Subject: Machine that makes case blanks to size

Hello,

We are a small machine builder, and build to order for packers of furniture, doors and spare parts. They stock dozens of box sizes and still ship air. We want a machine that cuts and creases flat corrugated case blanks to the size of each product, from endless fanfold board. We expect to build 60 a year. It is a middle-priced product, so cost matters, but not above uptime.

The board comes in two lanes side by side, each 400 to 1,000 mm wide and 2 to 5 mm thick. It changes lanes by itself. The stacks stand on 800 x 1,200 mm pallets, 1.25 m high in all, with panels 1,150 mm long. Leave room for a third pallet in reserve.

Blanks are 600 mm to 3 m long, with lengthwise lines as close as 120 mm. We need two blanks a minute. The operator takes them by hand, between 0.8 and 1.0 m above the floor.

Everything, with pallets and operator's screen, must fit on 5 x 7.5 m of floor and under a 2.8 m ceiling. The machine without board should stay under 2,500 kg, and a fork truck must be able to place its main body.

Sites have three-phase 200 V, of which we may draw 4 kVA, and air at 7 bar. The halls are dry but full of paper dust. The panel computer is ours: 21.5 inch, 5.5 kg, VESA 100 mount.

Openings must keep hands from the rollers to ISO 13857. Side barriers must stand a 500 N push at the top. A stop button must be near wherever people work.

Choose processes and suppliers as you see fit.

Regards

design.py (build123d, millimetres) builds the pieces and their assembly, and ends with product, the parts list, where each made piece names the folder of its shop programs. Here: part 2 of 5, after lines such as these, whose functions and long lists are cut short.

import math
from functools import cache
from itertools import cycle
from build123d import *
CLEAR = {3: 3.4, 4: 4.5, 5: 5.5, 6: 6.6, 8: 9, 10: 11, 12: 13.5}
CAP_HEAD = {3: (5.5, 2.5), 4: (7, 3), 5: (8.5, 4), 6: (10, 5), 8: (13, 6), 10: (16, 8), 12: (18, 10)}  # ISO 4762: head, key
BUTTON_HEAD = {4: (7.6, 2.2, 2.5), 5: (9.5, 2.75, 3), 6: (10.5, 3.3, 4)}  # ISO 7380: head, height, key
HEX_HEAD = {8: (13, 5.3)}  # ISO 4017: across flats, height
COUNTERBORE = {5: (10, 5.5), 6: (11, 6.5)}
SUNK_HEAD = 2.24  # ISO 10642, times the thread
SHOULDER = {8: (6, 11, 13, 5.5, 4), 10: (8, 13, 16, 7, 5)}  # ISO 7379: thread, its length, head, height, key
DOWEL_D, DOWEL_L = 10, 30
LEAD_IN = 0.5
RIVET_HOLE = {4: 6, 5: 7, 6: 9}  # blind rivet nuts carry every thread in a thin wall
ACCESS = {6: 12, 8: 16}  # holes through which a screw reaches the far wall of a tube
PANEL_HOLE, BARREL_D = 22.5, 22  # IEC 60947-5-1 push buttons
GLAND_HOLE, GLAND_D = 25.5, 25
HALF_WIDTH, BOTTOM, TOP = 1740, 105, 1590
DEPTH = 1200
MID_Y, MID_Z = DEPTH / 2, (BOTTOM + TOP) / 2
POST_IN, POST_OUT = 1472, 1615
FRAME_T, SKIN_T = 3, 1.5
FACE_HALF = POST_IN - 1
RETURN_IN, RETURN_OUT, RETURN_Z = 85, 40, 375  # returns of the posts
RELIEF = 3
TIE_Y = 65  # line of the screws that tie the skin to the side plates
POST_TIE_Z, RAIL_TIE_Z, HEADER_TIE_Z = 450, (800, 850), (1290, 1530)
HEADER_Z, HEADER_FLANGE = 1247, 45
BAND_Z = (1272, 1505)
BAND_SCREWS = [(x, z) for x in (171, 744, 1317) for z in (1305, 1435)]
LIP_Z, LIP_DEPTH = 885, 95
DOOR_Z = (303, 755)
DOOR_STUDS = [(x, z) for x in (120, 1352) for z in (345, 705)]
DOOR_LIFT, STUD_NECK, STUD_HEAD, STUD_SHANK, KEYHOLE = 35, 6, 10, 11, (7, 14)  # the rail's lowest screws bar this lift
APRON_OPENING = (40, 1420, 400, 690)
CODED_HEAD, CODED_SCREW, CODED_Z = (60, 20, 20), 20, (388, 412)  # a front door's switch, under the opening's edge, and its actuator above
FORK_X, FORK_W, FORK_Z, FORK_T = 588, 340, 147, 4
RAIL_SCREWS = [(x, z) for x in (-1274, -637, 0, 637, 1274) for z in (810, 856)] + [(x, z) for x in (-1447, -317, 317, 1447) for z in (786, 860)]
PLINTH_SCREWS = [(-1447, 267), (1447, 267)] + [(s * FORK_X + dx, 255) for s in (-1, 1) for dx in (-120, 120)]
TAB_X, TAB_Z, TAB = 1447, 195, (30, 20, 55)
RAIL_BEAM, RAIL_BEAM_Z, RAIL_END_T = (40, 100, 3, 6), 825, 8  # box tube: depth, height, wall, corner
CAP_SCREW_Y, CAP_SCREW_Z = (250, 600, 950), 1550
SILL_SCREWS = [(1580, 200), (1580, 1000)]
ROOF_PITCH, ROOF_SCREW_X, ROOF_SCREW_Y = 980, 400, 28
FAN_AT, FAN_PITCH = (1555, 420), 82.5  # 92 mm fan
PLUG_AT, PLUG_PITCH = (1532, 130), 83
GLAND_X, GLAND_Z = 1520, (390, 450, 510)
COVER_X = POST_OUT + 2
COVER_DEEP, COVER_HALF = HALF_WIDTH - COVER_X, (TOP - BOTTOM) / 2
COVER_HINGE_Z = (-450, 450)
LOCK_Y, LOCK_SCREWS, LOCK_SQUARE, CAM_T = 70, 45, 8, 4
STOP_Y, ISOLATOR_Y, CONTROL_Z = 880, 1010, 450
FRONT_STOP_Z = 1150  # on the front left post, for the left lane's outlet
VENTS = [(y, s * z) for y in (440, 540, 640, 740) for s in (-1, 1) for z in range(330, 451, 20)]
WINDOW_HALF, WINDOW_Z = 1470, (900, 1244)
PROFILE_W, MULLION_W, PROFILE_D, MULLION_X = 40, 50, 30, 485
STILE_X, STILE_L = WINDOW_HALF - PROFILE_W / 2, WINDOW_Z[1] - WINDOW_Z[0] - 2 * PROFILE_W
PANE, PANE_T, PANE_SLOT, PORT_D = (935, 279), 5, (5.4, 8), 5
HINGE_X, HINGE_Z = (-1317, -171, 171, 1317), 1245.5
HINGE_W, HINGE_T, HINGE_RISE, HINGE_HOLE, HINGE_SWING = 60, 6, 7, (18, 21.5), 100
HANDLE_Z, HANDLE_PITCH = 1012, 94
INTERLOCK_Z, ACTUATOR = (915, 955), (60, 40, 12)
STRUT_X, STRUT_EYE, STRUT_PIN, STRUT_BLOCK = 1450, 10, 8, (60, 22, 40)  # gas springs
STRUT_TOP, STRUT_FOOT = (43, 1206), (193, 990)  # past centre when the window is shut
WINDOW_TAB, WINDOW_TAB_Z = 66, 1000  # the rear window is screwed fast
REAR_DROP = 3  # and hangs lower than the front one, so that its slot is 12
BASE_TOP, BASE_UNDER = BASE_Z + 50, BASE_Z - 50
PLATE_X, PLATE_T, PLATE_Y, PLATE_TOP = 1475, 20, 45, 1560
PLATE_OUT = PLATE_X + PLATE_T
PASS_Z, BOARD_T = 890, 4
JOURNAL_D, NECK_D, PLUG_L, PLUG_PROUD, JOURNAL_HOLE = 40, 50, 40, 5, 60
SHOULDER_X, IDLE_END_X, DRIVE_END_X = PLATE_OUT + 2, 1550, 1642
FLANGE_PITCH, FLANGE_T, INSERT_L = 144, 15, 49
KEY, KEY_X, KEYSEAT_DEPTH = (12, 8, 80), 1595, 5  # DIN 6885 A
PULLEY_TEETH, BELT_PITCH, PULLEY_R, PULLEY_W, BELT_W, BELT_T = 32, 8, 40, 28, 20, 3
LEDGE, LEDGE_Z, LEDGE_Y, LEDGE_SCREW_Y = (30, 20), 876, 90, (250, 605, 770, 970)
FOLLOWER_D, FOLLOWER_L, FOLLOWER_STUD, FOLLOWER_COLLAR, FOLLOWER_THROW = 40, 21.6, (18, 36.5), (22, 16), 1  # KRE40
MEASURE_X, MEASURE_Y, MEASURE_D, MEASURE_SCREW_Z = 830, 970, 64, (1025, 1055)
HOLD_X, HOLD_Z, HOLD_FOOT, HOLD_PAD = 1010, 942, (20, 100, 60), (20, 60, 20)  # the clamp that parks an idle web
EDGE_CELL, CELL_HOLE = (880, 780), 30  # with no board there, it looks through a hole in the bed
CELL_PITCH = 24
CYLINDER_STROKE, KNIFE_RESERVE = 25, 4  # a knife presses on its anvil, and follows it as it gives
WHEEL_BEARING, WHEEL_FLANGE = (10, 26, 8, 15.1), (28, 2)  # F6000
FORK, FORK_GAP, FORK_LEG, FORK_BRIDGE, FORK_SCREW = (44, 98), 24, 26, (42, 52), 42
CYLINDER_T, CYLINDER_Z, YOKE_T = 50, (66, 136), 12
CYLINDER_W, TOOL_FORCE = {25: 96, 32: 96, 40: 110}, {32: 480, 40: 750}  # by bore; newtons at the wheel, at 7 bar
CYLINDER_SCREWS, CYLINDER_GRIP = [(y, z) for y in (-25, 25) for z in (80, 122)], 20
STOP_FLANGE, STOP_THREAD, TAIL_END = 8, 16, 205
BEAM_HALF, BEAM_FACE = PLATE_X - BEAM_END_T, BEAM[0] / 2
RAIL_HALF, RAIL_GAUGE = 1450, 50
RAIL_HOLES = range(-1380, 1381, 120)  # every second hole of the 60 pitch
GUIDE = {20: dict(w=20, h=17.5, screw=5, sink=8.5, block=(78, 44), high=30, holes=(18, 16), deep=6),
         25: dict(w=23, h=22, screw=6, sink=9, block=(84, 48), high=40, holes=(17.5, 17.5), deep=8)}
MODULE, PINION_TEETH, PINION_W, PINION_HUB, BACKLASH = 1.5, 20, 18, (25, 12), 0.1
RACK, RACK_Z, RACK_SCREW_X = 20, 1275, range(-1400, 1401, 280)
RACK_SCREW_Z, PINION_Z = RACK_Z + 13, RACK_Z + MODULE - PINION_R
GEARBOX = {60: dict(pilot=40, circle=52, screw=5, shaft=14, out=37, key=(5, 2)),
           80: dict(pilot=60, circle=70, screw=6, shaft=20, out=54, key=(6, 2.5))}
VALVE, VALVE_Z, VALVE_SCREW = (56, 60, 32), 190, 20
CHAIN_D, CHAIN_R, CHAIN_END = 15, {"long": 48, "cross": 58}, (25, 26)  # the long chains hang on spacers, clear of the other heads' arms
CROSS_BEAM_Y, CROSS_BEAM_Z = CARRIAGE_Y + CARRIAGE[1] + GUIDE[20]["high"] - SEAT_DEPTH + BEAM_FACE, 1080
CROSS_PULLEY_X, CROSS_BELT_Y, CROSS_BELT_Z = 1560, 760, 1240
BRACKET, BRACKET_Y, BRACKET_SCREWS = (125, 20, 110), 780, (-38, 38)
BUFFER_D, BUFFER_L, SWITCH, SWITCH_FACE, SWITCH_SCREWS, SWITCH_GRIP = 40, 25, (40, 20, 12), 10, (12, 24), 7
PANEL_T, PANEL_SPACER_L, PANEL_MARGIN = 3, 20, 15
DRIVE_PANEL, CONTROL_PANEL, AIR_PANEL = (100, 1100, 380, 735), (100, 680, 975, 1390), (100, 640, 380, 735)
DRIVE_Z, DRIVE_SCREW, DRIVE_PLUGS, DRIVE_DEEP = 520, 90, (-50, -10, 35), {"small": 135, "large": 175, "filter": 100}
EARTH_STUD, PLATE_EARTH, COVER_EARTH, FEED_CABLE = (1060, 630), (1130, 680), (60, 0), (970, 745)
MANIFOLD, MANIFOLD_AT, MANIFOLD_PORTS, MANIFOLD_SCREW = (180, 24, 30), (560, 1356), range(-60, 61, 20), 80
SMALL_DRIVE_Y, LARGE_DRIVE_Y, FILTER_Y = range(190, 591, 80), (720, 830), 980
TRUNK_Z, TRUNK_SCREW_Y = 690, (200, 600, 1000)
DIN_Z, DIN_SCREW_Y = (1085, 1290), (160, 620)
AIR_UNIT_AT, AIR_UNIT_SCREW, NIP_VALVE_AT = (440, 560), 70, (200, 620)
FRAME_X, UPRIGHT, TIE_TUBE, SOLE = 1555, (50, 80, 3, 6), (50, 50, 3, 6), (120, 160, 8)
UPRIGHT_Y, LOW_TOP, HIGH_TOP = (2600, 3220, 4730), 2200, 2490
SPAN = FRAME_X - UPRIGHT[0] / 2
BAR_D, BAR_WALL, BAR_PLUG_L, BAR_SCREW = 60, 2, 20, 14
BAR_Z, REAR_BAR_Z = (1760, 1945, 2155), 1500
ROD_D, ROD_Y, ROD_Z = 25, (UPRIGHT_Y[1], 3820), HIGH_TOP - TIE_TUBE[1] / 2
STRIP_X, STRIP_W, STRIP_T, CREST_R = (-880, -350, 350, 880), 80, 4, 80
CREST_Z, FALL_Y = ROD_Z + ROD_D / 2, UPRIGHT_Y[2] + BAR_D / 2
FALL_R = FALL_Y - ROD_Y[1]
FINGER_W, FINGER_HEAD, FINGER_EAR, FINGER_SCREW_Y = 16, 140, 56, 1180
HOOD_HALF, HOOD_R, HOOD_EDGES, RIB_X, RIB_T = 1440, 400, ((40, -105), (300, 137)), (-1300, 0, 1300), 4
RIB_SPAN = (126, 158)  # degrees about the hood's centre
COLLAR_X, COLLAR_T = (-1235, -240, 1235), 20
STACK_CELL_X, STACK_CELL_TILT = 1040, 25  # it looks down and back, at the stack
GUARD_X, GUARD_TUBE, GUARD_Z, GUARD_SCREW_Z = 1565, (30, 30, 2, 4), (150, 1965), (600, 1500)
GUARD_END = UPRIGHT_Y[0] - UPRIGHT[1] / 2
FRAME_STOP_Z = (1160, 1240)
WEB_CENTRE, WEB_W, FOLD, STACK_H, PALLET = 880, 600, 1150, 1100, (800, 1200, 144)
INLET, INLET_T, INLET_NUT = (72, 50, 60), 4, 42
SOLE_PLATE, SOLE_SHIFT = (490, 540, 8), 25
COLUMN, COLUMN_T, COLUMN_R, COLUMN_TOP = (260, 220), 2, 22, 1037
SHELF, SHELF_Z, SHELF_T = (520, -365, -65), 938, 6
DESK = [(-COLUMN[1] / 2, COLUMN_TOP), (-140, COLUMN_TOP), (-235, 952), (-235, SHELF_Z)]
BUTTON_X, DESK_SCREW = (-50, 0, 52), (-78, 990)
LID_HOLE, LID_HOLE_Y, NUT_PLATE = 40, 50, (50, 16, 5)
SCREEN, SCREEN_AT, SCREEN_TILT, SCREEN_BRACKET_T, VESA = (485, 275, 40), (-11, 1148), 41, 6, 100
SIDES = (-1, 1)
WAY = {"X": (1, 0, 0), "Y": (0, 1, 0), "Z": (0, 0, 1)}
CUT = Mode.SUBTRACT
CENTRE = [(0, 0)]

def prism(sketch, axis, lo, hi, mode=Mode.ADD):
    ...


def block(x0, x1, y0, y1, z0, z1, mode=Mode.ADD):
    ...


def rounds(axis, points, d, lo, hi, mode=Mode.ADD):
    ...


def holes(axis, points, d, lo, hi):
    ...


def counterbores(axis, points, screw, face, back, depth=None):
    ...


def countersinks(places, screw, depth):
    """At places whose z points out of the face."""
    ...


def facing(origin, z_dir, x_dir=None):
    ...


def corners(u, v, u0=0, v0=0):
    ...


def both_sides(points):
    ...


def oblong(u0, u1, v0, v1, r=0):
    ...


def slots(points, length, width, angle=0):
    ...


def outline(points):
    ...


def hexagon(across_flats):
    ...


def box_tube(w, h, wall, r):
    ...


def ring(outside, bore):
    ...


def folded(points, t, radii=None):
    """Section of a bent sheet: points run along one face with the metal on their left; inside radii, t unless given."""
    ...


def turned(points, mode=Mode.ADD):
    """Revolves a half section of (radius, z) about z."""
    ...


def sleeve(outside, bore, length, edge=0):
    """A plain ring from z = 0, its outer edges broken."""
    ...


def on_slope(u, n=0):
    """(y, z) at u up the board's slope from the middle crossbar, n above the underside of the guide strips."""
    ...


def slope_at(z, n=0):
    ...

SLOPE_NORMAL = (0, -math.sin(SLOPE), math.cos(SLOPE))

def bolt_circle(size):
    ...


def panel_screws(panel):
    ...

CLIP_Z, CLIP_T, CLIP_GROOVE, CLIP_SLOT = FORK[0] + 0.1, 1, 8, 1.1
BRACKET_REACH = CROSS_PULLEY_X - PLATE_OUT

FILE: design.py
def pulley_bracket(driven):
    """Stands on the side plate's outer face by its edge at x = 0."""
    long, t, h = BRACKET
    with BuildPart() as part:
        prism(oblong(0, long, -h / 2, h / 2, 3), "Y", 0, t)
        holes("X", [(t / 2, z) for z in BRACKET_SCREWS], 8, 0, 22)
        if driven:
            holes("Y", [(BRACKET_REACH, 0)], GEARBOX[80]["pilot"], 0, t)
            holes("Y", [(BRACKET_REACH + u, v) for u, v in bolt_circle(80)], CLEAR[6], 0, t)
        else:
            prism(slots([(BRACKET_REACH - 12, 0)], 55, 13), "Y", 0, t, CUT)
            holes("X", [(t / 2, 0)], 8, 0, 30)
    return part.part


def make_drive_bracket():
    return pulley_bracket(True)


def make_idler_bracket():
    return pulley_bracket(False)


# ======== Cabinet skin
REAR_POST_NUTS = [(x, z + s * HINGE_HOLE[0]) for x, z in [*((COVER_X - 1 - HINGE_HOLE[1], MID_Z + z) for z in COVER_HINGE_Z), (STILE_X + 2 * HINGE_HOLE[1], WINDOW_TAB_Z - REAR_DROP)]
                  for s in SIDES] + [(GUARD_X, z) for z in GUARD_SCREW_Z]


def post(side, rear):
    """As seen from in front of it; x is measured from the opening's edge, z from the floor."""
    w, t = POST_OUT - POST_IN, FRAME_T
    ties = [POST_TIE_Z, *RAIL_TIE_Z, *HEADER_TIE_Z]
    with BuildPart() as part:
        prism(folded([(0, RETURN_IN), (0, 0), (w, 0), (w, RETURN_OUT)], t), "Z", BOTTOM, TOP - t)
        block(0, 2 * t + RELIEF, 0, RETURN_IN, BOTTOM, RETURN_Z, CUT)
        block(0, 2 * t + RELIEF, 0, t, BOTTOM, RETURN_Z - RELIEF)
        holes("X", [(TIE_Y, z) for z in ties], CLEAR[8], 0, t)
        if rear:
            holes("Y", [(x - POST_IN, z) for x, z in REAR_POST_NUTS], RIVET_HOLE[6], 0, t)
            holes("Y", [(GLAND_X - POST_IN, z) for z in (GLAND_Z if side < 0 else GLAND_Z[:1])], GLAND_HOLE, 0, t)
        else:
            holes("X", [(TIE_Y, z) for z in INTERLOCK_Z], CLEAR[5], 0, t)
            if side < 0:
                holes("Y", [(CAP_HALF, FRONT_STOP_Z)], PANEL_HOLE, 0, t)
        if side < 0:
            mirror(about=Plane.YZ, mode=Mode.REPLACE)
    return part.part


def make_front_left_post():
    return post(-1, False)


def make_front_right_post():
    return post(1, False)


def make_rear_left_post():
    return post(1, True)


def make_rear_right_post():
    return post(-1, True)


CAP_HALF, CAP_X = (POST_OUT - POST_IN) / 2, (POST_OUT + POST_IN) / 2


def post_cap(right):
    w, t, y = CAP_HALF, FRAME_T, MID_Y - RETURN_IN - 5
    local = lambda points: [(u - CAP_X, v - MID_Y) for u, v in points]
    with BuildPart() as part:
        prism(folded([(w, -40), (w, 0), (-w, 0), (-w, CAP_SCREW_Z - 12 - TOP)], t), "Y", -y, y)
        prism(oblong(2 * t + RELIEF - w, w - 2 * t - RELIEF, -MID_Y, MID_Y), "Z", -t, 0)
        for y0 in (-MID_Y, y + RELIEF):
            prism(oblong(-w, w, y0, y0 + MID_Y - y - RELIEF, 4), "Z", -t, 0)
        holes("X", [(v - MID_Y, CAP_SCREW_Z - TOP) for v in CAP_SCREW_Y], CLEAR[6], -w, t - w)
        if right:
            fan_x, fan_y = local([FAN_AT])[0]
            prism(slots([(fan_x, fan_y + v) for v in range(-30, 31, 10)], 64, 6), "Z", -t, 0, CUT)
            holes("Z", corners(FAN_PITCH / 2, FAN_PITCH / 2, fan_x, fan_y), CLEAR[4], -t, 0)
            holes("Z", local([PLUG_AT]), 24, -t, 0)
            holes("Z", local([(PLUG_AT[0] + s * PLUG_PITCH / 2, PLUG_AT[1]) for s in SIDES]), CLEAR[4], -t, 0)
    return part.part


def make_left_post_cap():
    return post_cap(False)


def make_right_post_cap():
    return post_cap(True)


def make_sill():
    """Closes an end housing under its cover."""
    half = MID_Y - RETURN_OUT - RELIEF
    with BuildPart() as part:
        prism(folded([(0, BOTTOM - BASE_TOP), (0, FRAME_T), (-55, FRAME_T)], FRAME_T), "Y", -half, half)
        holes("Z", [(x - POST_OUT, y - MID_Y) for x, y in SILL_SCREWS], CLEAR[6], 0, FRAME_T)
    return part.part


ROOF_SCREWS = [(k * ROOF_PITCH + s * ROOF_SCREW_X, ROOF_SCREW_Y) for k in (-1, 0, 1) for s in SIDES]
JAM_CELL_Y, JAM_CELL_FLANGE = 65, 80  # one over each lane, on the front header's lower flange; with no board there, it looks through a hole in the lip
JAM_CELL_NUTS = both_sides([(WEB_CENTRE + k * CELL_PITCH / 2, JAM_CELL_Y) for k in SIDES])


def window_nuts(front):
    """In a header, for the hinges of the front window or the tabs of the rear one."""
    return [(x + s * HINGE_HOLE[0], HINGE_Z + HINGE_HOLE[1] - (0 if front else REAR_DROP)) for x in (HINGE_X if front else (-MULLION_X, MULLION_X)) for s in SIDES]


def header(front):
    t, half = FRAME_T, POST_IN - 3 * FRAME_T
    with BuildPart() as part:
        prism(folded([(HEADER_FLANGE, TOP), (0, TOP), (0, HEADER_Z), (JAM_CELL_FLANGE if front else HEADER_FLANGE, HEADER_Z)], t), "X", -half, half)
        prism(folded([(-POST_IN, RETURN_IN), (-POST_IN, 0), (POST_IN, 0), (POST_IN, RETURN_IN)], t), "Z", HEADER_Z + 3 * t, TOP - 3 * t)
        holes("X", [(TIE_Y, z) for z in HEADER_TIE_Z], CLEAR[8], -POST_IN, POST_IN)
        holes("Z", ROOF_SCREWS, RIVET_HOLE[5], TOP - t, TOP)
        holes("Y", window_nuts(front), RIVET_HOLE[6], 0, t)
        if front:
            holes("Y", both_sides(BAND_SCREWS), RIVET_HOLE[5], 0, t)
            holes("Z", JAM_CELL_NUTS, RIVET_HOLE[4], HEADER_Z, HEADER_Z + t)
    return part.part


def make_front_header():
    return header(True)


def make_rear_header():
    return header(False)


def make_upper_panel():
    with BuildPart() as part:
        prism(oblong(1, FACE_HALF, *BAND_Z), "Y", -SKIN_T / 2, SKIN_T / 2)
        for x in HINGE_X[2:]:
            block(x - HINGE_W / 2 - 1, x + HINGE_W / 2 + 1, -SKIN_T, SKIN_T, HINGE_Z, HINGE_Z + HINGE_W / 2 + 1, CUT)
        holes("Y", BAND_SCREWS, CLEAR[5], -SKIN_T, SKIN_T)
    return part.part


STUD_DROP = (KEYHOLE[0] - STUD_NECK) / 2


def apron(front):
    """Outlet or inlet lip, rail and plinth in one sheet; the lower doors hang in its keyholes."""
    t, (x0, x1, z0, z1) = FRAME_T, APRON_OPENING
    studs = both_sides(DOOR_STUDS)
    with BuildPart() as part:
        prism(folded([(LIP_DEPTH, LIP_Z), (0, LIP_Z), (0, BOTTOM)], t), "X", -FACE_HALF, FACE_HALF)
        for s in SIDES:
            block(s * x0, s * x1, 0, t, z0, z1, CUT)
            block(s * FORK_X - FORK_W / 2, s * FORK_X + FORK_W / 2, 0, t, BOTTOM, BASE_UNDER - FORK_T, CUT)
            block(s * (PLATE_X - LEDGE[0] - 5), s * FACE_HALF, LEDGE_Y - 5, LIP_DEPTH, LIP_Z - t, LIP_Z, CUT)
        prism(slots([(x, z + STUD_DROP + DOOR_LIFT / 2) for x, z in studs], DOOR_LIFT + KEYHOLE[0], KEYHOLE[0], 90), "Y", 0, t, CUT)
        holes("Y", [(x, z + DOOR_LIFT) for x, z in studs], KEYHOLE[1], 0, t)
        holes("Y", RAIL_SCREWS + PLINTH_SCREWS + both_sides([(TAB_X, TAB_Z)]), CLEAR[6], 0, t)
        if front:
            holes("Z", both_sides([(WEB_CENTRE, JAM_CELL_Y)]), CELL_HOLE, LIP_Z - t, LIP_Z)
            countersinks([facing((x, 0, CODED_Z[0]), (0, -1, 0)) for x in CODED_X], 4, 2 * t)
        else:
            holes("Z", [(x, DEPTH - FINGER_SCREW_Y) for x in STRIP_X], RIVET_HOLE[4], LIP_Z - t, LIP_Z)
    return part.part


def make_front_apron():
    return apron(True)


def make_rear_apron():
    return apron(False)


def make_rail_beam():
    """Stiffens the lip behind the white rail."""
    with BuildPart() as part:
        prism(box_tube(*RAIL_BEAM), "X", RAIL_END_T - POST_IN, POST_IN - RAIL_END_T)
        holes("Y", [(x, z - RAIL_BEAM_Z) for x, z in RAIL_SCREWS], RIVET_HOLE[6], -RAIL_BEAM[0] / 2, 0)
    return part.part


def make_rail_beam_end():
    half = RAIL_BEAM[1] / 2
    with BuildPart() as part:
        block(-RAIL_END_T / 2, RAIL_END_T / 2, FRAME_T, RETURN_IN, -half, half)
        holes("X", [(TIE_Y, z - RAIL_BEAM_Z) for z in RAIL_TIE_Z], CLEAR[8], -RAIL_END_T, RAIL_END_T)
    return part.part


DOOR_X = (DOOR_STUDS[0][0] + DOOR_STUDS[-1][0]) / 2
CODED_X = [s * DOOR_X + k * CODED_SCREW for s in SIDES for k in SIDES]


def lower_door(front):
    with BuildPart() as part:
        prism(oblong(-(FACE_HALF - 2) / 2, (FACE_HALF - 2) / 2, 0, DOOR_Z[1] - DOOR_Z[0], 2), "Y", -SKIN_T, 0)
        holes("Y", [(x - DOOR_X, z - DOOR_Z[0]) for x, z in DOOR_STUDS], STUD_SHANK, -SKIN_T, 0)
        if front:
            holes("Y", [(s * CODED_SCREW, CODED_Z[1] - DOOR_Z[0]) for s in SIDES], CLEAR[4], -SKIN_T, 0)
    return part.part


def make_front_lower_door():
    return lower_door(True)


def make_rear_lower_door():
    return lower_door(False)


def make_roof_sheet():
    w, t, y = ROOF_PITCH / 2 - 1, SKIN_T, MID_Y - HEADER_FLANGE - 45
    flat = w - 2 * t - RELIEF
    with BuildPart() as part:
        prism(folded([(w, -12), (w, t), (-w, t), (-w, -12)], t), "Y", -y, y)
        prism(oblong(-flat, flat, 12 - MID_Y, MID_Y - 12), "Z", 0, t)
        for y0 in (12 - MID_Y, y + RELIEF):
            prism(oblong(-w, w, y0, y0 + MID_Y - 12 - y - RELIEF, 2), "Z", 0, t)
        holes("Z", corners(ROOF_SCREW_X, MID_Y - ROOF_SCREW_Y), CLEAR[5], 0, t)
    return part.part


def cover_pan(side):
    """Its cheeks are welded on, since the whole blank is wider than the laser's table."""
    x0, x1, h = COVER_DEEP - SKIN_T, COVER_DEEP, COVER_HALF
    with BuildPart() as part:
        prism(folded([(0, -h), (x1, -h), (x1, h), (0, h)], SKIN_T), "Y", FRAME_T, DEPTH - FRAME_T)
        prism(slots(VENTS, 80, 6), "X", x0, x1, CUT)
        holes("X", [(LOCK_Y, 0), (STOP_Y, side * CONTROL_Z)] + [(ISOLATOR_Y, CONTROL_Z)] * (side > 0), PANEL_HOLE, x0, x1)
        holes("X", [(LOCK_Y, s * LOCK_SCREWS) for s in SIDES], CLEAR[4], x0, x1)
    return part.part


def make_left_cover_pan():
    return cover_pan(-1)


def make_right_cover_pan():
    return cover_pan(1)


COVER_HINGE_SCREWS = [(HINGE_HOLE[1] - 1, z + s * HINGE_HOLE[0]) for z in COVER_HINGE_Z for s in SIDES]


def cover_cheek(hinged):
    with BuildPart() as part:
        prism(oblong(0, COVER_DEEP, -COVER_HALF, COVER_HALF, 2 * SKIN_T), "Y", 0, FRAME_T)
        if hinged:
            holes("Y", COVER_HINGE_SCREWS, RIVET_HOLE[6], 0, FRAME_T)
            holes("Y", [COVER_EARTH], CLEAR[6], 0, FRAME_T)
    return part.part


def make_front_cheek():
    return cover_cheek(False)


def make_hinge_cheek():
    return cover_cheek(True)


def make_lock_cam():
    half = LOCK_SQUARE / 2 + 0.1
    with BuildPart() as part:
        prism(oblong(-11, 48, -11, 11, 6), "Z", -CAM_T, 0)
        block(-half, half, -half, half, -CAM_T, 0, CUT)
    return part.part


# ======== Window
T_SLOT = (6.2, 2, 12, 8.5)  # mouth, lip, width and depth of the slot for the nuts


def window_profile(w):
    """Extrusion with a glazing slot in each edge, a T-slot in each face and a screw port."""
    d, (gap, deep), (mouth, lip, wide, floor) = PROFILE_D / 2, PANE_SLOT, T_SLOT
    with BuildSketch() as sketch:
        RectangleRounded(w, PROFILE_D, 1.5)
        Circle(PORT_D / 2, mode=CUT)
        with Locations(*[(s * w / 2, 0) for s in SIDES]):
            Rectangle(2 * deep, gap, mode=CUT)
        with Locations(*[(0, s * d) for s in SIDES]):
            Rectangle(mouth, 2 * floor, mode=CUT)
        with Locations(*[(0, s * (d - (lip + floor) / 2)) for s in SIDES]):
            Rectangle(wide, floor - lip, mode=CUT)
        with Locations(*corners((w / 2 + 6) / 2, 9.25)):
            RectangleRounded(w / 2 - 11, 6.5, 1, mode=CUT)
    return sketch.sketch


WINDOW_POSTS = [-STILE_X, -MULLION_X, MULLION_X, STILE_X]


def make_window_rail():
    with BuildPart() as part:
        prism(window_profile(PROFILE_W), "X", -WINDOW_HALF, WINDOW_HALF)
        countersinks([facing((x, PROFILE_W / 2, 0), (0, 1, 0)) for x in WINDOW_POSTS], 6, PROFILE_W)
    return part.part


def window_post(w):
    with BuildPart() as part:
        prism(window_profile(w), "Z", -STILE_L / 2, STILE_L / 2)
        for s in SIDES:
            holes("Z", CENTRE, 6, s * STILE_L / 2, s * (STILE_L / 2 - 24))
    return part.part


def make_window_stile():
    return window_post(PROFILE_W)


def make_window_mullion():
    return window_post(MULLION_W)


def make_window_pane():
    w, h = PANE
    with BuildPart() as part:
        prism(oblong(-w / 2, w / 2, -h / 2, h / 2, 3), "Y", -PANE_T / 2, PANE_T / 2)
    return part.part


def make_window_tab():
    half = WINDOW_TAB / 2
    with BuildPart() as part:
        prism(oblong(-half, half, -half, half, 6), "Z", 0, HINGE_T)
        holes("Z", corners(*HINGE_HOLE), CLEAR[6], 0, HINGE_T)
    return part.part


TOP_SLOT_Z = WINDOW_Z[1] - PROFILE_W / 2


def make_strut_block():
    """On the back of the window's top rail; a gas spring's pin goes into either end."""
    long, t, h = STRUT_BLOCK
    with BuildPart() as part:
        block(-long / 2, long / 2, 0, t, 12 - h, 12)
        holes("Y", [(s * HINGE_HOLE[0], 0) for s in SIDES], CLEAR[6], 0, t)
        for s in SIDES:
            holes("X", [(STRUT_TOP[0] - PROFILE_D, STRUT_TOP[1] - TOP_SLOT_Z)], 6, s * long / 2, s * (long / 2 - 16))
    return part.part


# ======== Panels
def mounting_panel(panel, nuts, studs=()):
    """Holes are measured from the floor and from the cabinet's front face."""
    with BuildPart() as part:
        prism(oblong(*panel, 5), "X", 0, PANEL_T)
        holes("X", [*panel_screws(panel), *studs], CLEAR[6], 0, PANEL_T)
        for d, points in nuts.items():
            holes("X", points, RIVET_HOLE[d], 0, PANEL_T)
    return part.part


DRIVE_SCREWS = [(y, DRIVE_Z + s * DRIVE_SCREW) for y in (*SMALL_DRIVE_Y, *LARGE_DRIVE_Y, FILTER_Y) for s in SIDES]
TRUNK_SCREWS = [(y, TRUNK_Z) for y in TRUNK_SCREW_Y]
DIN_SCREWS = [(y, z) for y in DIN_SCREW_Y for z in DIN_Z]
MANIFOLD_SCREWS = [(MANIFOLD_AT[0] + s * MANIFOLD_SCREW, MANIFOLD_AT[1]) for s in SIDES]
AIR_UNIT_SCREWS = [(AIR_UNIT_AT[0] + s * AIR_UNIT_SCREW, AIR_UNIT_AT[1] + 45) for s in SIDES]
DRIVE_NUTS, CONTROL_NUTS = {5: DRIVE_SCREWS + TRUNK_SCREWS}, {5: DIN_SCREWS, 4: MANIFOLD_SCREWS}
AIR_NUTS = {6: AIR_UNIT_SCREWS, 4: [(NIP_VALVE_AT[0] + s * VALVE_SCREW, NIP_VALVE_AT[1]) for s in SIDES]}


def make_drive_panel():
    return mounting_panel(DRIVE_PANEL, DRIVE_NUTS, [EARTH_STUD])


def make_control_panel():
    return mounting_panel(CONTROL_PANEL, CONTROL_NUTS)


def make_air_panel():
    return mounting_panel(AIR_PANEL, AIR_NUTS)


def make_panel_spacer():
    return sleeve(14, CLEAR[6], PANEL_SPACER_L, LEAD_IN)


# ======== Guide frame and guards
def bolt_ways(points, d, half):
    """A screw clamps the tube's wall at -x, and is put in through the wall at +x."""
    holes("X", points, CLEAR[d], -half, 0)
    holes("X", points, ACCESS[d], 0, half)


def upright(top, bars, rod=False, guard=False, stop=False):
    w, deep = UPRIGHT[:2]
    with BuildPart() as part:
        prism(box_tube(*UPRIGHT), "Z", SOLE[2], top - 2)
        bolt_ways([(s * BAR_SCREW, z) for z in bars for s in SIDES] + [(0, ROD_Z)] * rod, 8, w)
        if guard:  # on both faces, so that it serves either side
            holes("Y", [(GUARD_X - FRAME_X, z) for z in GUARD_SCREW_Z], RIVET_HOLE[6], -deep, deep)
        if stop:
            holes("X", [(0, z) for z in FRAME_STOP_Z], RIVET_HOLE[5], 0, w)
    return part.part


def make_front_upright():
    return upright(LOW_TOP, BAR_Z, guard=True)


def make_middle_upright():
    return upright(HIGH_TOP, [], rod=True, stop=True)


def make_rear_upright():
    return upright(HIGH_TOP, [REAR_BAR_Z])


def make_sole_plate():
    w, long, t = SOLE
    with BuildPart() as part:
        prism(oblong(-w / 2, w / 2, -long / 2, long / 2, 10), "Z", 0, t)
        holes("Z", [(0, s * 62) for s in SIDES], CLEAR[12], 0, t)  # for floor anchors
    return part.part


BAY = [b - a - UPRIGHT[1] for a, b in zip(UPRIGHT_Y, UPRIGHT_Y[1:])]
RAKE = math.atan2(HIGH_TOP - LOW_TOP, BAY[0])


def make_raking_rail():
    half = BAY[0] / 2 / math.cos(RAKE)
    with BuildPart() as part:
        prism(box_tube(*TIE_TUBE), "Y", -half - 50, half + 50)
        for s in SIDES:
            split(bisect_by=Plane((0, s * half, 0), z_dir=(0, s * math.cos(RAKE), -s * math.sin(RAKE))), keep=Keep.BOTTOM)
    return part.part


def make_top_rail():
    with BuildPart() as part:
        prism(box_tube(*TIE_TUBE), "Y", 0, BAY[1])
        bolt_ways([(ROD_Y[1] - UPRIGHT_Y[1] - UPRIGHT[1] / 2, 0)], 8, TIE_TUBE[0])
    return part.part


def make_low_tie():
    with BuildPart() as part:
        prism(box_tube(*TIE_TUBE), "Y", 0, BAY[0])
        holes("Z", [(0, BAY[0] / 2)], 6.6, -TIE_TUBE[1], 0)  # vent
    return part.part


STRIP_NUT_X = [x + dx for x in STRIP_X for dx in (-FINGER_EAR, 0, FINGER_EAR)]
STACK_CELL_NUT_X = [s * STACK_CELL_X + k * CELL_PITCH / 2 for s in SIDES for k in SIDES]
STACK_CELL_WAY = Vector(0, 0, -1).rotate(Axis.X, STACK_CELL_TILT)


def crossbar(d, nuts):
    with BuildPart() as part:
        prism(ring(d, d - 2 * BAR_WALL), "X", 3 - SPAN, SPAN - 3)
        if nuts:
            holes("Z", [(x, 0) for x in nuts], RIVET_HOLE[4], 0, d / 2)
    return part.part


def make_hood_bar():
    return crossbar(BAR_D, [])


def make_strip_bar():
    return crossbar(BAR_D, STRIP_NUT_X)


def make_rear_bar():
    with BuildPart() as part:
        add(crossbar(BAR_D, STRIP_X))
        with Locations(Rot(STACK_CELL_TILT, 0, 0)):
            holes("Y", [(x, 0) for x in STACK_CELL_NUT_X], RIVET_HOLE[4], 0, BAR_D / 2)
    return part.part


def make_guide_rod():
    return crossbar(ROD_D, [])


def tube_plug(d, screws):
    r, plug, c = d / 2 - 0.5, d / 2 - BAR_WALL - 0.1, LEAD_IN
    with BuildPart() as part:
        turned([(0, -BAR_PLUG_L), (plug - c, -BAR_PLUG_L), (plug, c - BAR_PLUG_L), (plug, -3), (r, -3), (r, 0), (0, 0)])
        holes("Z", screws, 8, -BAR_PLUG_L, 0)
    return part.part


def make_bar_plug():
    return tube_plug(BAR_D, [(s * BAR_SCREW, 0) for s in SIDES])


def make_rod_plug():
    return tube_plug(ROD_D, CENTRE)


def hood_centre():
    a, b = (Vector(*p) for p in HOOD_EDGES)
    way = (b - a).normalized()
    return (a + b) / 2 + Vector(way.Y, -way.X) * math.sqrt(HOOD_R**2 - (b - a).length**2 / 4)


def make_hood():
    """Rolled sheet that keeps a web down on its level; its origin is the axis of its crossbar."""
    centre = hood_centre()
    far = [centre + (Vector(*p) - centre) * 2 for p in HOOD_EDGES]
    with BuildPart() as part:
        with BuildSketch(mode=Mode.PRIVATE) as section:
            with Locations(centre):
                add(ring(2 * HOOD_R, 2 * (HOOD_R - SKIN_T)))
            add(outline([(p.X, p.Y) for p in (centre, *far)]), mode=Mode.INTERSECT)
        prism(section.sketch, "X", -HOOD_HALF, HOOD_HALF)
    return part.part


def make_hood_rib():
    centre = hood_centre()
    bar = math.degrees(math.atan2(-centre.Y, -centre.X))
    spoke = lambda angle, r: (centre.X + r * math.cos(math.radians(angle)), centre.Y + r * math.sin(math.radians(angle)))
    with BuildPart() as part:
        with BuildSketch(mode=Mode.PRIVATE) as section:
            add(outline([spoke(bar - 2.5, centre.length), spoke(RIB_SPAN[0], HOOD_R + 12), spoke(RIB_SPAN[0], HOOD_R - 20),
                         spoke(RIB_SPAN[1], HOOD_R - 20), spoke(RIB_SPAN[1], HOOD_R + 12), spoke(bar + 2.5, centre.length)]))
            Circle(BAR_D / 2, mode=CUT)
            with Locations(centre):
                Circle(HOOD_R, mode=CUT)
        prism(section.sketch, "X", -RIB_T / 2, RIB_T / 2)
    return part.part


STRIP_PATH = [on_slope(-15), slope_at(CREST_Z), (FALL_Y, CREST_Z), (FALL_Y, REAR_BAR_Z - 40)]
STRIP_SCREWS = [facing((0, *on_slope(0, STRIP_T)), SLOPE_NORMAL), facing((0, FALL_Y + STRIP_T, REAR_BAR_Z), (0, 1, 0))]


def make_guide_strip():
    with BuildPart() as part:
        prism(folded(STRIP_PATH, STRIP_T, [CREST_R, FALL_R]), "X", -STRIP_W / 2, STRIP_W / 2)
        countersinks(STRIP_SCREWS, 4, 2 * STRIP_T)
    return part.part


FINGER_SCREWS = [facing((s * FINGER_EAR, *on_slope(0, STRIP_T)), SLOPE_NORMAL) for s in SIDES] + [Pos(0, FINGER_SCREW_Y, LIP_Z + STRIP_T)]


def make_lead_in_finger():
    """Carries the web from the end of a guide strip down to the inlet lip."""
    w, notch = FINGER_HEAD / 2, STRIP_W / 2 + 2
    with BuildPart() as part:
        prism(folded([(FINGER_SCREW_Y - 15, LIP_Z), slope_at(LIP_Z), on_slope(-40)], STRIP_T, [6]), "X", -FINGER_W / 2, FINGER_W / 2)
        with BuildSketch(Plane((0, *on_slope(0)), (1, 0, 0), SLOPE_NORMAL)):
            add(oblong(-w, w, -55, 12, 4))
            add(oblong(-notch, notch, -18, 30, 2), mode=CUT)
        extrude(amount=STRIP_T)
        countersinks(FINGER_SCREWS, 4, 2 * STRIP_T)
    return part.part


def make_edge_collar():
    """Slides on the crossbar and is set by a screw from below; its finger bounds a lane."""
    with BuildPart() as part:
        with BuildSketch(mode=Mode.PRIVATE) as section:
            Circle(42)
            add(slots([(0, 50)], 100, 26, 90))
            fillet([v for v in section.vertices() if 30 < v.Y < 45], 9)
            Circle(BAR_D / 2 + 0.2, mode=CUT)
        prism(section.sketch, "X", -COLLAR_T / 2, COLLAR_T / 2)
        holes("Z", CENTRE, 8, -42, 0)
    return part.part


def make_inlet_guide():
    """Slides along the rear window's lower rail; its face at x = 0 bounds the web."""
    long, blade, high = INLET
    with BuildPart() as part:
        prism(folded([(0, blade), (0, 0), (long, 0)], INLET_T), "Z", -high / 2, high / 2)
        holes("Y", [(INLET_NUT + s * HINGE_HOLE[0], 0) for s in SIDES], CLEAR[6], 0, INLET_T)
    return part.part


def make_guard_stile():
    with BuildPart() as part:
        prism(box_tube(*GUARD_TUBE), "Z", *GUARD_Z)
        holes("Y", [(0, z) for z in GUARD_SCREW_Z], CLEAR[6], -GUARD_TUBE[1], 0)
        holes("Y", [(0, z) for z in GUARD_SCREW_Z], ACCESS[6], 0, GUARD_TUBE[1])
    return part.part


GUARD_RAIL_L = GUARD_END - DEPTH - 2 * GUARD_TUBE[1]


def make_guard_rail():
    with BuildPart() as part:
        prism(box_tube(*GUARD_TUBE), "Y", -GUARD_RAIL_L / 2, GUARD_RAIL_L / 2)
        holes("Z", CENTRE, 4.5, -GUARD_TUBE[1], 0)  # vent
    return part.part


# ======== Pedestal
def make_pedestal_base():
    w, long, t = SOLE_PLATE
    with BuildPart() as part:
        with BuildSketch():
            with Locations((0, SOLE_SHIFT)):
                RectangleRounded(w, long, 60)
                with Locations(*[(0, s * (long / 2 + 110)) for s in SIDES]):
                    Circle(175, mode=CUT)
        extrude(amount=t)
        fillet([e for e in part.edges().filter_by(Axis.Z) if 100 < abs(e.center().X) < 160], 40)
    return part.part


def column_half(hole_z, hole_d, nuts=()):
    w, deep = COLUMN[0] / 2, COLUMN[1] / 2
    with BuildPart() as part:
        prism(folded([(-w, 0), (-w, -deep), (w, -deep), (w, 0)], COLUMN_T, [COLUMN_R - COLUMN_T] * 2), "Z", SOLE_PLATE[2], COLUMN_TOP)
        holes("Y", [(0, hole_z)], hole_d, -deep, 0)
        for point in nuts:
            holes("X", [point], CLEAR[5], -w, w)
    return part.part


PEDESTAL_GLAND_Z = 70


def make_column_front():
    return column_half(985, 70, [DESK_SCREW])


def make_column_back():
    return column_half(PEDESTAL_GLAND_Z, GLAND_HOLE)


def make_nut_plate():
    """Behind the column's thin wall, for a screw of the button desk."""
    long, w, t = NUT_PLATE
    with BuildPart() as part:
        block(-long / 2, long / 2, -w / 2, w / 2, 0, t)
        holes("Z", CENTRE, 5, 0, t)
    return part.part


def make_column_lid():
    w, deep = COLUMN[0] / 2, COLUMN[1] / 2
    with BuildPart() as part:
        block(-w, w, -deep, deep, 0, FRAME_T)
        fillet(part.edges().filter_by(Axis.Z).group_by(Axis.Y)[-1], COLUMN_R)
        holes("Z", [(0, LID_HOLE_Y)], LID_HOLE, 0, FRAME_T)
    return part.part


def make_shelf():
    w, y0, y1 = SHELF
    with BuildPart() as part:
        prism(oblong(-w / 2, w / 2, y0, y1, 40), "Z", -SHELF_T, 0)
        prism(oblong(-COLUMN[0] / 2, COLUMN[0] / 2, -COLUMN[1] / 2, COLUMN[1] / 2, COLUMN_R), "Z", -SHELF_T, 0, CUT)
    return part.part


DESK_WAY = (Vector(0, *DESK[1]) - Vector(0, *DESK[2])).normalized()
DESK_FACE = facing((Vector(0, *DESK[1]) + Vector(0, *DESK[2])) / 2, Vector(1, 0, 0).cross(DESK_WAY), (1, 0, 0))


def make_button_desk():
    with BuildPart() as part:
        prism(folded(DESK, SKIN_T), "X", -COLUMN[0] / 2, COLUMN[0] / 2)
        with Locations(DESK_FACE), Locations(*[(x, 0) for x in BUTTON_X]):
            Cylinder(PANEL_HOLE / 2, 4 * SKIN_T, mode=CUT)
    return part.part


def make_desk_cheek():
    y = SHELF[2]
    with BuildPart() as part:
        prism(outline([(y, SHELF_Z), (y, COLUMN_TOP), *DESK[1:]]), "X", -SKIN_T / 2, SKIN_T / 2)
        holes("X", [DESK_SCREW], CLEAR[5], -SKIN_T, SKIN_T)
    return part.part


TILT = math.radians(SCREEN_TILT)
SCREEN_BACK = facing((0, *SCREEN_AT), (0, -math.cos(TILT), math.sin(TILT)), (1, 0, 0))


def make_screen_bracket():
    """VESA 100."""
    (y, z), foot = SCREEN_AT, COLUMN_TOP + FRAME_T
    top, heel = (y + 70 * math.sin(TILT), z + 70 * math.cos(TILT)), (y - (z - foot) * math.tan(TILT), foot)
    with BuildPart() as part:
        prism(folded([top, heel, (heel[0] + 90, foot)], SCREEN_BRACKET_T), "X", -70, 70)
        with Locations(SCREEN_BACK), Locations(*corners(VESA / 2, VESA / 2)):
            Cylinder(CLEAR[4] / 2, 3 * SCREEN_BRACKET_T, mode=CUT)
    return part.part


# ======== Bought parts, to their catalogue sizes
@cache
def make_cap_screw(d, length):
    (head, key), c = CAP_HEAD[d], min(0.6, 0.12 * d)
    with BuildPart() as part:
        turned([(0, -length), (d / 2 - c, -length), (d / 2, c - length), (d / 2, 0), (head / 2, 0), (head / 2, 0.9 * d), (head / 2 - 0.08 * d, d), (0, d)])
        prism(hexagon(key), "Z", 0.45 * d, d, CUT)
    return part.part


@cache
def make_button_screw(d, length):
    (head, high, key), c = BUTTON_HEAD[d], min(0.6, 0.12 * d)
    with BuildPart() as part:
        turned([(0, -length), (d / 2 - c, -length), (d / 2, c - length), (d / 2, 0), (head / 2, 0), (head / 2, 0.15 * high), (0.45 * head, 0.4 * high), (0.26 * head, high), (0, high)])
        prism(hexagon(key), "Z", 0.4 * high, high, CUT)
    return part.part


@cache
def make_sunk_screw(d, length):
    head, c = SUNK_HEAD * d / 2, 0.1 * d
    with BuildPart() as part:
        turned([(0, -length), (d / 2 - c, -length), (d / 2, c - length), (d / 2, d / 2 - head), (head, 0), (0, 0)])
        prism(hexagon(BUTTON_HEAD[d][2]), "Z", -0.4 * d, 0, CUT)
    return part.part


@cache
def make_set_screw(d, length):
    c = min(0.6, 0.12 * d)
    with BuildPart() as part:
        turned([(0, -length), (d / 2 - c, -length), (d / 2, c - length), (d / 2, 0), (0, 0)])
        prism(hexagon(d / 2), "Z", -0.39 * length, 0, CUT)
    return part.part


def make_hex_screw(d, length):
    """ISO 4017, threaded up to its head."""
    (across_flats, high), c = HEX_HEAD[d], 0.6
    with BuildPart() as part:
        turned([(0, -length), (d / 2 - c, -length), (d / 2, c - length), (d / 2, 0), (0, 0)])
        prism(hexagon(across_flats), "Z", 0, high)
    return part.part


def make_shoulder_screw(d, length):
    """ISO 7379."""
    screw, thread_l, head, high, key = SHOULDER[d]
    r, c = screw / 2, 0.6
    with BuildPart() as part:
        turned([(0, -thread_l), (r - c, -thread_l), (r, c - thread_l), (r, 0), (d / 2 - 0.01, 0), (d / 2 - 0.01, length), (head / 2, length), (head / 2, length + high), (0, length + high)])
        prism(hexagon(key), "Z", length + high - 0.8 * key, length + high, CUT)
    return part.part

def make_rivet_nut(d, wall):
    """As set, with its bulge behind the wall; its thin head is left off."""
    r, end = RIVET_HOLE[d] / 2, wall + d + 1.5
    with BuildPart() as part:
        turned([(d / 2 + 0.3, 0), (r, 0), (r, -wall), (r + 1, -wall), (r + 1, -wall - 1), (r, -wall - 1.5), (r, -end), (d / 2, -end), (d / 2, -wall - 1), (d / 2 + 0.3, -wall - 0.7)])
    return part.part


def make_nut(d, across_flats, high):
    with BuildPart() as part:
        prism(hexagon(across_flats), "Z", 0, high)
        holes("Z", CENTRE, d, 0, high)
    return part.part


def make_washer(bore, outside, t):
    return sleeve(outside, bore, t)


def make_dowel():
    with BuildPart() as part:
        rounds("Z", CENTRE, DOWEL_D, 0, DOWEL_L)
        chamfer(part.edges().filter_by(GeomType.CIRCLE), 1)
    return part.part


def make_pin_clip():
    with BuildPart() as part:
        prism(ring(16, CLIP_GROOVE), "Z", 0, CLIP_T)
        block(0, 8, -3.3, 3.3, 0, CLIP_T, CUT)
    return part.part


def make_inner_ring(bearing):
    return sleeve(bearing[3], bearing[0], bearing[2])


def make_outer_ring(bearing):
    return sleeve(bearing[1], bearing[3] + 0.2, bearing[2], 0.3)


def make_flanged_ring():
    wide, (flange, t) = WHEEL_BEARING[2], WHEEL_FLANGE
    with BuildPart() as part:
        add(make_outer_ring(WHEEL_BEARING))
        prism(ring(flange, WHEEL_BEARING[1] - 2), "Z", wide - t, wide)
    return part.part


def make_levelling_foot():
    with BuildPart() as part:
        turned([(0, 0), (60, 0), (60, 8), (30, 18), (18, 30), (10, 30), (10, 199), (9, 200), (0, 200)])
        prism(hexagon(30), "Z", 30, 44)
    return part.part


def make_flange_housing():
    """UCFL208, with the insert's outer ring."""
    ear = FLANGE_PITCH / 2
    with BuildPart() as part:
        with BuildSketch():
            with BuildLine():
                Polyline((0, 56), (-ear - 22, 0), (0, -56), (ear + 22, 0), close=True)
            make_face()
            fillet(vertices().filter_by(lambda v: abs(v.X) > ear), 7)
            fillet(vertices().filter_by(lambda v: abs(v.Y) > 50), 40)
        extrude(amount=FLANGE_T)
        rounds("Z", CENTRE, 94, 0, 36)
        holes("Z", CENTRE, 53.2, 0, 36)
        holes("Z", CENTRE, 58.2, 14.9, 27.1)
        holes("Z", [(s * ear, 0) for s in SIDES], 16, 0, FLANGE_T)
    return part.part


INSERT_Z, INSERT_SCREW_Z = SHOULDER_X - PLATE_OUT, 43


def make_flange_insert():
    with BuildPart() as part:
        rounds("Z", CENTRE, 53, INSERT_Z, INSERT_Z + INSERT_L)
        rounds("Z", CENTRE, 58, 15, 27)
        holes("Z", CENTRE, JOURNAL_D, 0, 60)
        holes("Y", [(0, INSERT_SCREW_Z)], 8, 0, 30)
    return part.part


FOLLOWER_RACE, FOLLOWER_FLANGE = 22, (32, 0.8)


def make_follower_stud():
    """Turned by its socket, the eccentric collar lifts the roller until the anvil lies straight; then the nut is drawn tight."""
    (d, long), (collar, collar_l), (flange, t), race = FOLLOWER_STUD, FOLLOWER_COLLAR, FOLLOWER_FLANGE, FOLLOWER_RACE / 2
    with BuildPart() as part:
        rounds("Z", [(FOLLOWER_THROW, 0)], collar - 0.04, -collar_l, 0)
        chamfer(part.edges().sort_by(Axis.Z)[0], LEAD_IN)
        turned([(0, -long), (d / 2 - 1, -long), (d / 2, 1 - long), (d / 2, 0), (flange / 2, 0), (flange / 2, t), (race, t),
                (race, FOLLOWER_L - t), (flange / 2, FOLLOWER_L - t), (flange / 2, FOLLOWER_L), (0, FOLLOWER_L)])
        prism(hexagon(8), "Z", FOLLOWER_L - 6, FOLLOWER_L, CUT)
    return part.part


def make_follower_roller():
    side = FOLLOWER_FLANGE[1] + 0.05
    with BuildPart() as part:
        prism(ring(FOLLOWER_D, FOLLOWER_RACE + 0.06), "Z", side, FOLLOWER_L - side)
        chamfer(part.edges().filter_by(GeomType.CIRCLE).group_by(SortBy.RADIUS)[-1], 1)
    return part.part


def make_key():
    with BuildPart() as part:
        prism(slots(CENTRE, KEY[2], KEY[0], 90), "X", 0, KEY[1])
    return part.part


def make_pulley(bore, key=None):
    """32 teeth of HTD 8M, flanged, with keyway and set screw."""
    half, flange = PULLEY_W / 2, 2.5
    with BuildPart() as part:
        with BuildSketch(Plane.XY.offset(-half)):
            Circle(PULLEY_R)
            with PolarLocations(PULLEY_R - 0.8, PULLEY_TEETH):
                Circle(2.6, mode=CUT)
        extrude(amount=PULLEY_W)
        for z in (-half, half - flange):
            rounds("Z", CENTRE, 87, z, z + flange)
        holes("Z", CENTRE, bore, -half, half)
        if key:
            block(0, bore / 2 + key[1] + 0.3, -key[0] / 2, key[0] / 2, -half, half, CUT)
            holes("Y", CENTRE, 6, 0, PULLEY_R)
    return part.part


IDLER_NECK = BRACKET_Y - CROSS_BELT_Y


def make_idler_hub():
    half = PULLEY_W / 2 + 0.1
    with BuildPart() as part:
        turned([(6.2, -half - 2), (15, -half - 2), (15, -half), (12.4, -half), (12.4, half), (15, half), (15, IDLER_NECK), (6.2, IDLER_NECK)])
    return part.part


def make_belt(centres):
    """Round two pulleys on x; its teeth are left off."""
    with BuildPart() as part:
        with BuildSketch(Plane.XY.offset(-BELT_W / 2)), Locations((centres / 2, 0)):
            SlotCenterToCenter(centres, 2 * (PULLEY_R + BELT_T))
            SlotCenterToCenter(centres, 2 * PULLEY_R, mode=CUT)
        extrude(amount=BELT_W)
    return part.part


def make_gearmotor(size, gear_l, motor_l):
    """Planetary reducer and servo motor behind the flange face, with encoder cap and plug box."""
    g, half = GEARBOX[size], size / 2
    back = -gear_l - motor_l
    with BuildPart() as part:
        rounds("Z", CENTRE, size, -gear_l + 15, 0)
        rounds("Z", CENTRE, g["pilot"] - 0.02, 0, 3)
        prism(oblong(-half, half, -half, half, 8), "Z", back + 25, -gear_l + 15)
        rounds("Z", CENTRE, size - 6, back, back + 25)
        block(-12, 12, half, half + 14, back + 28, back + 60)
        holes("Z", CENTRE, g["shaft"] + 0.1, -30, 3)
        holes("Z", CENTRE, g["shaft"] + 6.2, -25.1, -9.9)
        holes("Z", bolt_circle(size), g["screw"], -12, 0)
    return part.part


def make_gearmotor_shaft(size):
    g = GEARBOX[size]
    r, (wide, proud) = g["shaft"] / 2 - 0.005, g["key"]
    with BuildPart() as part:
        turned([(0, -25), (r + 3, -25), (r + 3, -10), (r, -10), (r, g["out"] - LEAD_IN), (r - LEAD_IN, g["out"]), (0, g["out"])])
        block(0, r + proud, -wide / 2, wide / 2, g["out"] - 26, g["out"] - 2)
    return part.part


def rail_section(size, play=0.0):
    w, h = GUIDE[size]["w"] / 2 + play, GUIDE[size]["h"] + play
    half = [(w, -play), (w, 0.3 * h), (w - 2.5, 0.42 * h), (w - 2.5, 0.62 * h), (w, 0.74 * h), (w, h - 1.5), (w - 1.5, h)]
    return outline(half + [(-u, v) for u, v in half[::-1]])


def make_rail(size):
    g = GUIDE[size]
    with BuildPart() as part:
        prism(rail_section(size), "X", -RAIL_HALF, RAIL_HALF)
        holes("Z", [(x, 0) for x in RAIL_HOLES], g["screw"] + 1, 0, g["h"])
        holes("Z", [(x, 0) for x in RAIL_HOLES], COUNTERBORE[g["screw"]][0], g["h"] - g["sink"], g["h"])
    return part.part


def make_guide_block(size):
    g = GUIDE[size]
    (long, w), high = g["block"], g["high"]
    with BuildPart() as part:
        block(12 - long / 2, long / 2 - 12, -w / 2, w / 2, 5, high)
        block(-long / 2, long / 2, 0.5 - w / 2, w / 2 - 0.5, 5, high - 1)  # end caps with wipers
        prism(rail_section(size, 0.04), "X", -long, long, CUT)
        holes("Z", corners(*g["holes"]), g["screw"], high - g["deep"], high)
    return part.part


def make_rack():
    """Teeth point down to z = 0, with a gap at x = 0."""
    p, lean = math.pi * MODULE, math.tan(math.radians(20))
    root, tip, n = p / 4 - 1.25 * MODULE * lean, p / 4 + MODULE * lean, int(RAIL_HALF / p) - 1
    teeth = [(k * p + u, v) for k in range(-n, n + 1) for u, v in ((-tip, 0), (-root, 2.25 * MODULE), (root, 2.25 * MODULE), (tip, 0))]
    end = (n + 0.5) * p
    with BuildPart() as part:
        edge = Wire.make_polygon([(u, 0, v) for u, v in [(-end, RACK), (-end, 0), *teeth, (end, 0), (end, RACK)]])
        bores = [Wire.make_circle(CLEAR[5] / 2, Plane((x, 0, RACK_SCREW_Z - RACK_Z), z_dir=WAY["Y"])) for x in RACK_SCREW_X]
        extrude(Face(edge, bores), RACK, dir=(0, -1, 0), clean=False)
    return part.part


GUIDE_RODS = [(0, s * 39) for s in SIDES]


def make_cylinder(bore):
    t, w, (z0, z1) = CYLINDER_T / 2, CYLINDER_W[bore] / 2, CYLINDER_Z
    with BuildPart() as part:
        prism(oblong(-t, t, -w, w, 3), "Z", z0, z1)
        holes("Z", GUIDE_RODS, 10.06, z0, z1)
        holes("Z", CENTRE, 12.1, z0, z1 if bore > 25 else z1 - 20)
        holes("Z", CENTRE, bore * 0.6, z0 + 10, z0 + 20 + CYLINDER_STROKE)
        holes("X", CYLINDER_SCREWS, CLEAR[6], -t, t)
        holes("X", CYLINDER_SCREWS, COUNTERBORE[6][0], -t, t - CYLINDER_GRIP)
    return part.part


def make_cylinder_rod(bore):
    """Yoke with piston rod and guide rods; the tool cylinders have a threaded tail rod."""
    z, (z0, z1) = FORK_BRIDGE[1], CYLINDER_Z
    with BuildPart() as part:
        prism(oblong(-FORK[0] / 2, FORK[0] / 2, -FORK[1] / 2, FORK[1] / 2, 3), "Z", z, z + YOKE_T)
        rounds("Z", GUIDE_RODS, 10, z, z1 - 2)
        rounds("Z", CENTRE, 12, z, z0 + 20 + CYLINDER_STROKE)
        rounds("Z", CENTRE, bore * 0.6 - 0.1, z0 + 10 + CYLINDER_STROKE, z0 + 20 + CYLINDER_STROKE)
        if bore > 25:
            rounds("Z", CENTRE, 8, z, TAIL_END)
        holes("Z", [(0, s * FORK_SCREW) for s in SIDES], 6, z, z + YOKE_T - 0.5)
    return part.part


def make_valve_block():
    w, h, t = VALVE
    with BuildPart() as part:
        block(-w / 2, w / 2, -h / 2, h / 2, 0, 16)
        for s in SIDES:
            block(s * 0.5, s * 15, -h / 2, h / 2, 16, t)
        holes("Z", [(s * VALVE_SCREW, 0) for s in SIDES], CLEAR[4], 0, 16)
    return part.part


def make_chain_end():
    """The chain's last link: the cables pass along x, the screw goes through its sole."""
    w, h = CHAIN_END
    with BuildPart() as part:
        block(-10, 10, -w / 2, w / 2, 0, 2)
        block(-34, -10, -w / 2, w / 2, 0, h)
        block(-34, -10, 2 - w / 2, w / 2 - 2, 2, h - 2, CUT)
        holes("Z", CENTRE, CLEAR[5], 0, 2)
    return part.part


def make_buffer():
    r = BUFFER_D / 2
    with BuildPart() as part:
        turned([(0, -16), (4, -16), (4, 0), (r, 0), (r, BUFFER_L - 2), (r - 2, BUFFER_L), (0, BUFFER_L)])
    return part.part


def make_head_bumper():
    with BuildPart() as part:
        rounds("Z", CENTRE, 10, -3, 0)
    return part.part


def make_hold_pad():
    t, w, h = HOLD_PAD
    with BuildPart() as part:
        block(-t / 2, t / 2, -w / 2, w / 2, -h, 0)
    return part.part


def make_overtravel_switch():
    """Flat housing; it senses upward, about x = 0."""
    (long, w, h), screws = SWITCH, [(x, 0) for x in SWITCH_SCREWS]
    with BuildPart() as part:
        block(-SWITCH_FACE, long - SWITCH_FACE, -w / 2, w / 2, 0, h)
        holes("Z", screws, CLEAR[4], 0, h)
        holes("Z", screws, 8, SWITCH_GRIP, h)
    return part.part


def make_photocell():
    with BuildPart() as part:
        block(-17, 17, -6, 6, 0, 20)
        holes("Z", [(s * CELL_PITCH / 2, 0) for s in SIDES], CLEAR[4], 0, 20)
    return part.part


MEASURE_Z = PASS_Z + BOARD_T + MEASURE_D / 2


def make_measuring_arm():
    """Spring arm with its encoder, about the wheel's axis."""
    y, rise = CROSS_BEAM_Y + BEAM_FACE - MEASURE_Y, [z - MEASURE_Z for z in MEASURE_SCREW_Z]
    with BuildPart() as part:
        block(-12, 22, y, y + 6, rise[0] - 12, rise[1] + 12)
        prism(outline([(y + 6, rise[0] - 12), (-12, 0), (12, 0), (y + 30, rise[0] + 12), (y + 6, rise[0] + 12)]), "X", 12, 22)
        rounds("X", CENTRE, 40, 12, 55)
        holes("X", CENTRE, 8.06, 12, 40)
        holes("X", CENTRE, 12.2, 24.9, 35.1)
        holes("Y", [(0, z) for z in rise], CLEAR[6], y, y + 6)
    return part.part


def make_measuring_wheel():
    with BuildPart() as part:
        rounds("X", CENTRE, MEASURE_D, -6, 6)
        rounds("X", CENTRE, 8, 6, 35)
        rounds("X", CENTRE, 12, 25, 35)
    return part.part


def hinge_leaf(way):
    w = HINGE_W / 2
    prism(oblong(-w, w, *sorted((way * (HINGE_RISE + 0.5), way * w)), 3), "Z", 0, HINGE_T)
    holes("Z", [(s * HINGE_HOLE[0], way * HINGE_HOLE[1]) for s in SIDES], CLEAR[6], 0, HINGE_T)


def make_hinge_fixed():
    """The outer knuckles, the pin, and two horns on which the opened door stops."""
    a = math.radians(HINGE_SWING)
    horn = [(-r * math.cos(a) - HINGE_RISE * math.sin(a), HINGE_RISE + r * math.sin(a) - HINGE_RISE * math.cos(a)) for r in (7, 11)]
    with BuildPart() as part:
        hinge_leaf(1)
        for s in SIDES:
            rounds("X", [(0, HINGE_RISE)], 13, s * 12, s * 27)
            block(s * 12, s * 27, 2, 10, 1, HINGE_T)
            prism(outline([*horn, (12, HINGE_T), (0, HINGE_T)]), "X", *sorted((s * 20, s * 27)))
        rounds("X", [(0, HINGE_RISE)], 6, -12, 12)
    return part.part


def make_hinge_moving():
    with BuildPart() as part:
        hinge_leaf(-1)
        rounds("X", [(0, HINGE_RISE)], 13, -11.9, 11.9)
        block(-11.9, 11.9, -10, -2, 1, HINGE_T)
        for s in SIDES:
            block(s * 19.5, s * HINGE_W, -14, 0, 0, HINGE_T, CUT)
        holes("X", [(0, HINGE_RISE)], 6.05, -12, 12)
    return part.part


def make_slot_nut(pitch):
    """A bar with two M6 holes, under the lips of a T-slot."""
    mouth, lip, wide, floor = T_SLOT
    with BuildPart() as part:
        block(-pitch / 2 - 8, pitch / 2 + 8, 0.2 - wide / 2, wide / 2 - 0.2, 0.3 - floor, -lip)
        holes("Z", [(s * pitch / 2, 0) for s in SIDES], 6, -floor, 0)
    return part.part


def make_handle():
    half = HANDLE_PITCH / 2
    with BuildPart() as part:
        prism(folded([(half - 12, 0), (half - 12, 45), (12 - half, 45), (12 - half, 0)], 9, [8, 8]), "Y", -10, 10)
        for s in SIDES:
            block(s * (half - 14), s * (half + 9), -10, 10, 0, HINGE_T)
        holes("Z", [(s * half, 0) for s in SIDES], CLEAR[6], 0, HINGE_T)
    return part.part


def strut_end(d, start, end):
    """An eye about x, and what leads from it along z."""
    half = STRUT_EYE / 2 - 0.1
    rounds("X", CENTRE, 16, -half, half)
    rounds("Z", CENTRE, 8, 0, start + 1)
    rounds("Z", CENTRE, d, start, end)
    holes("X", CENTRE, STRUT_PIN + 0.1, -half, half)


def make_gas_spring():
    with BuildPart() as part:
        strut_end(18, 18, 165)
        holes("Z", CENTRE, 8.06, 40, 165)
    return part.part


def make_gas_spring_rod():
    with BuildPart() as part:
        strut_end(8, 18, 205)
    return part.part


def make_interlock():
    """The shut window's actuator lies against its face."""
    face = PROFILE_D + ACTUATOR[2]
    with BuildPart() as part:
        block(-12, 12, face, face + 50, INTERLOCK_Z[0] - 15, INTERLOCK_Z[1] + 15)
        holes("X", [(TIE_Y, z) for z in INTERLOCK_Z], CLEAR[5], -12, 12)
    return part.part


def make_interlock_actuator():
    """The code that the switch reads, and the armature of its magnet."""
    long, w, t = ACTUATOR
    with BuildPart() as part:
        prism(oblong(-long / 2, long / 2, -w / 2, w / 2, 3), "Z", 0, t)
        counterbores("Z", [(s * HINGE_HOLE[0], 0) for s in SIDES], 6, t, 0, t - HINGE_T)
    return part.part


def make_coded_head():
    """A front door's switch; its actuator has the same housing."""
    long, deep, high = CODED_HEAD
    with BuildPart() as part:
        block(-long / 2, long / 2, 0, deep, -high / 2, high / 2)
        holes("Y", [(s * CODED_SCREW, 0) for s in SIDES], 4, 0, 12)
    return part.part
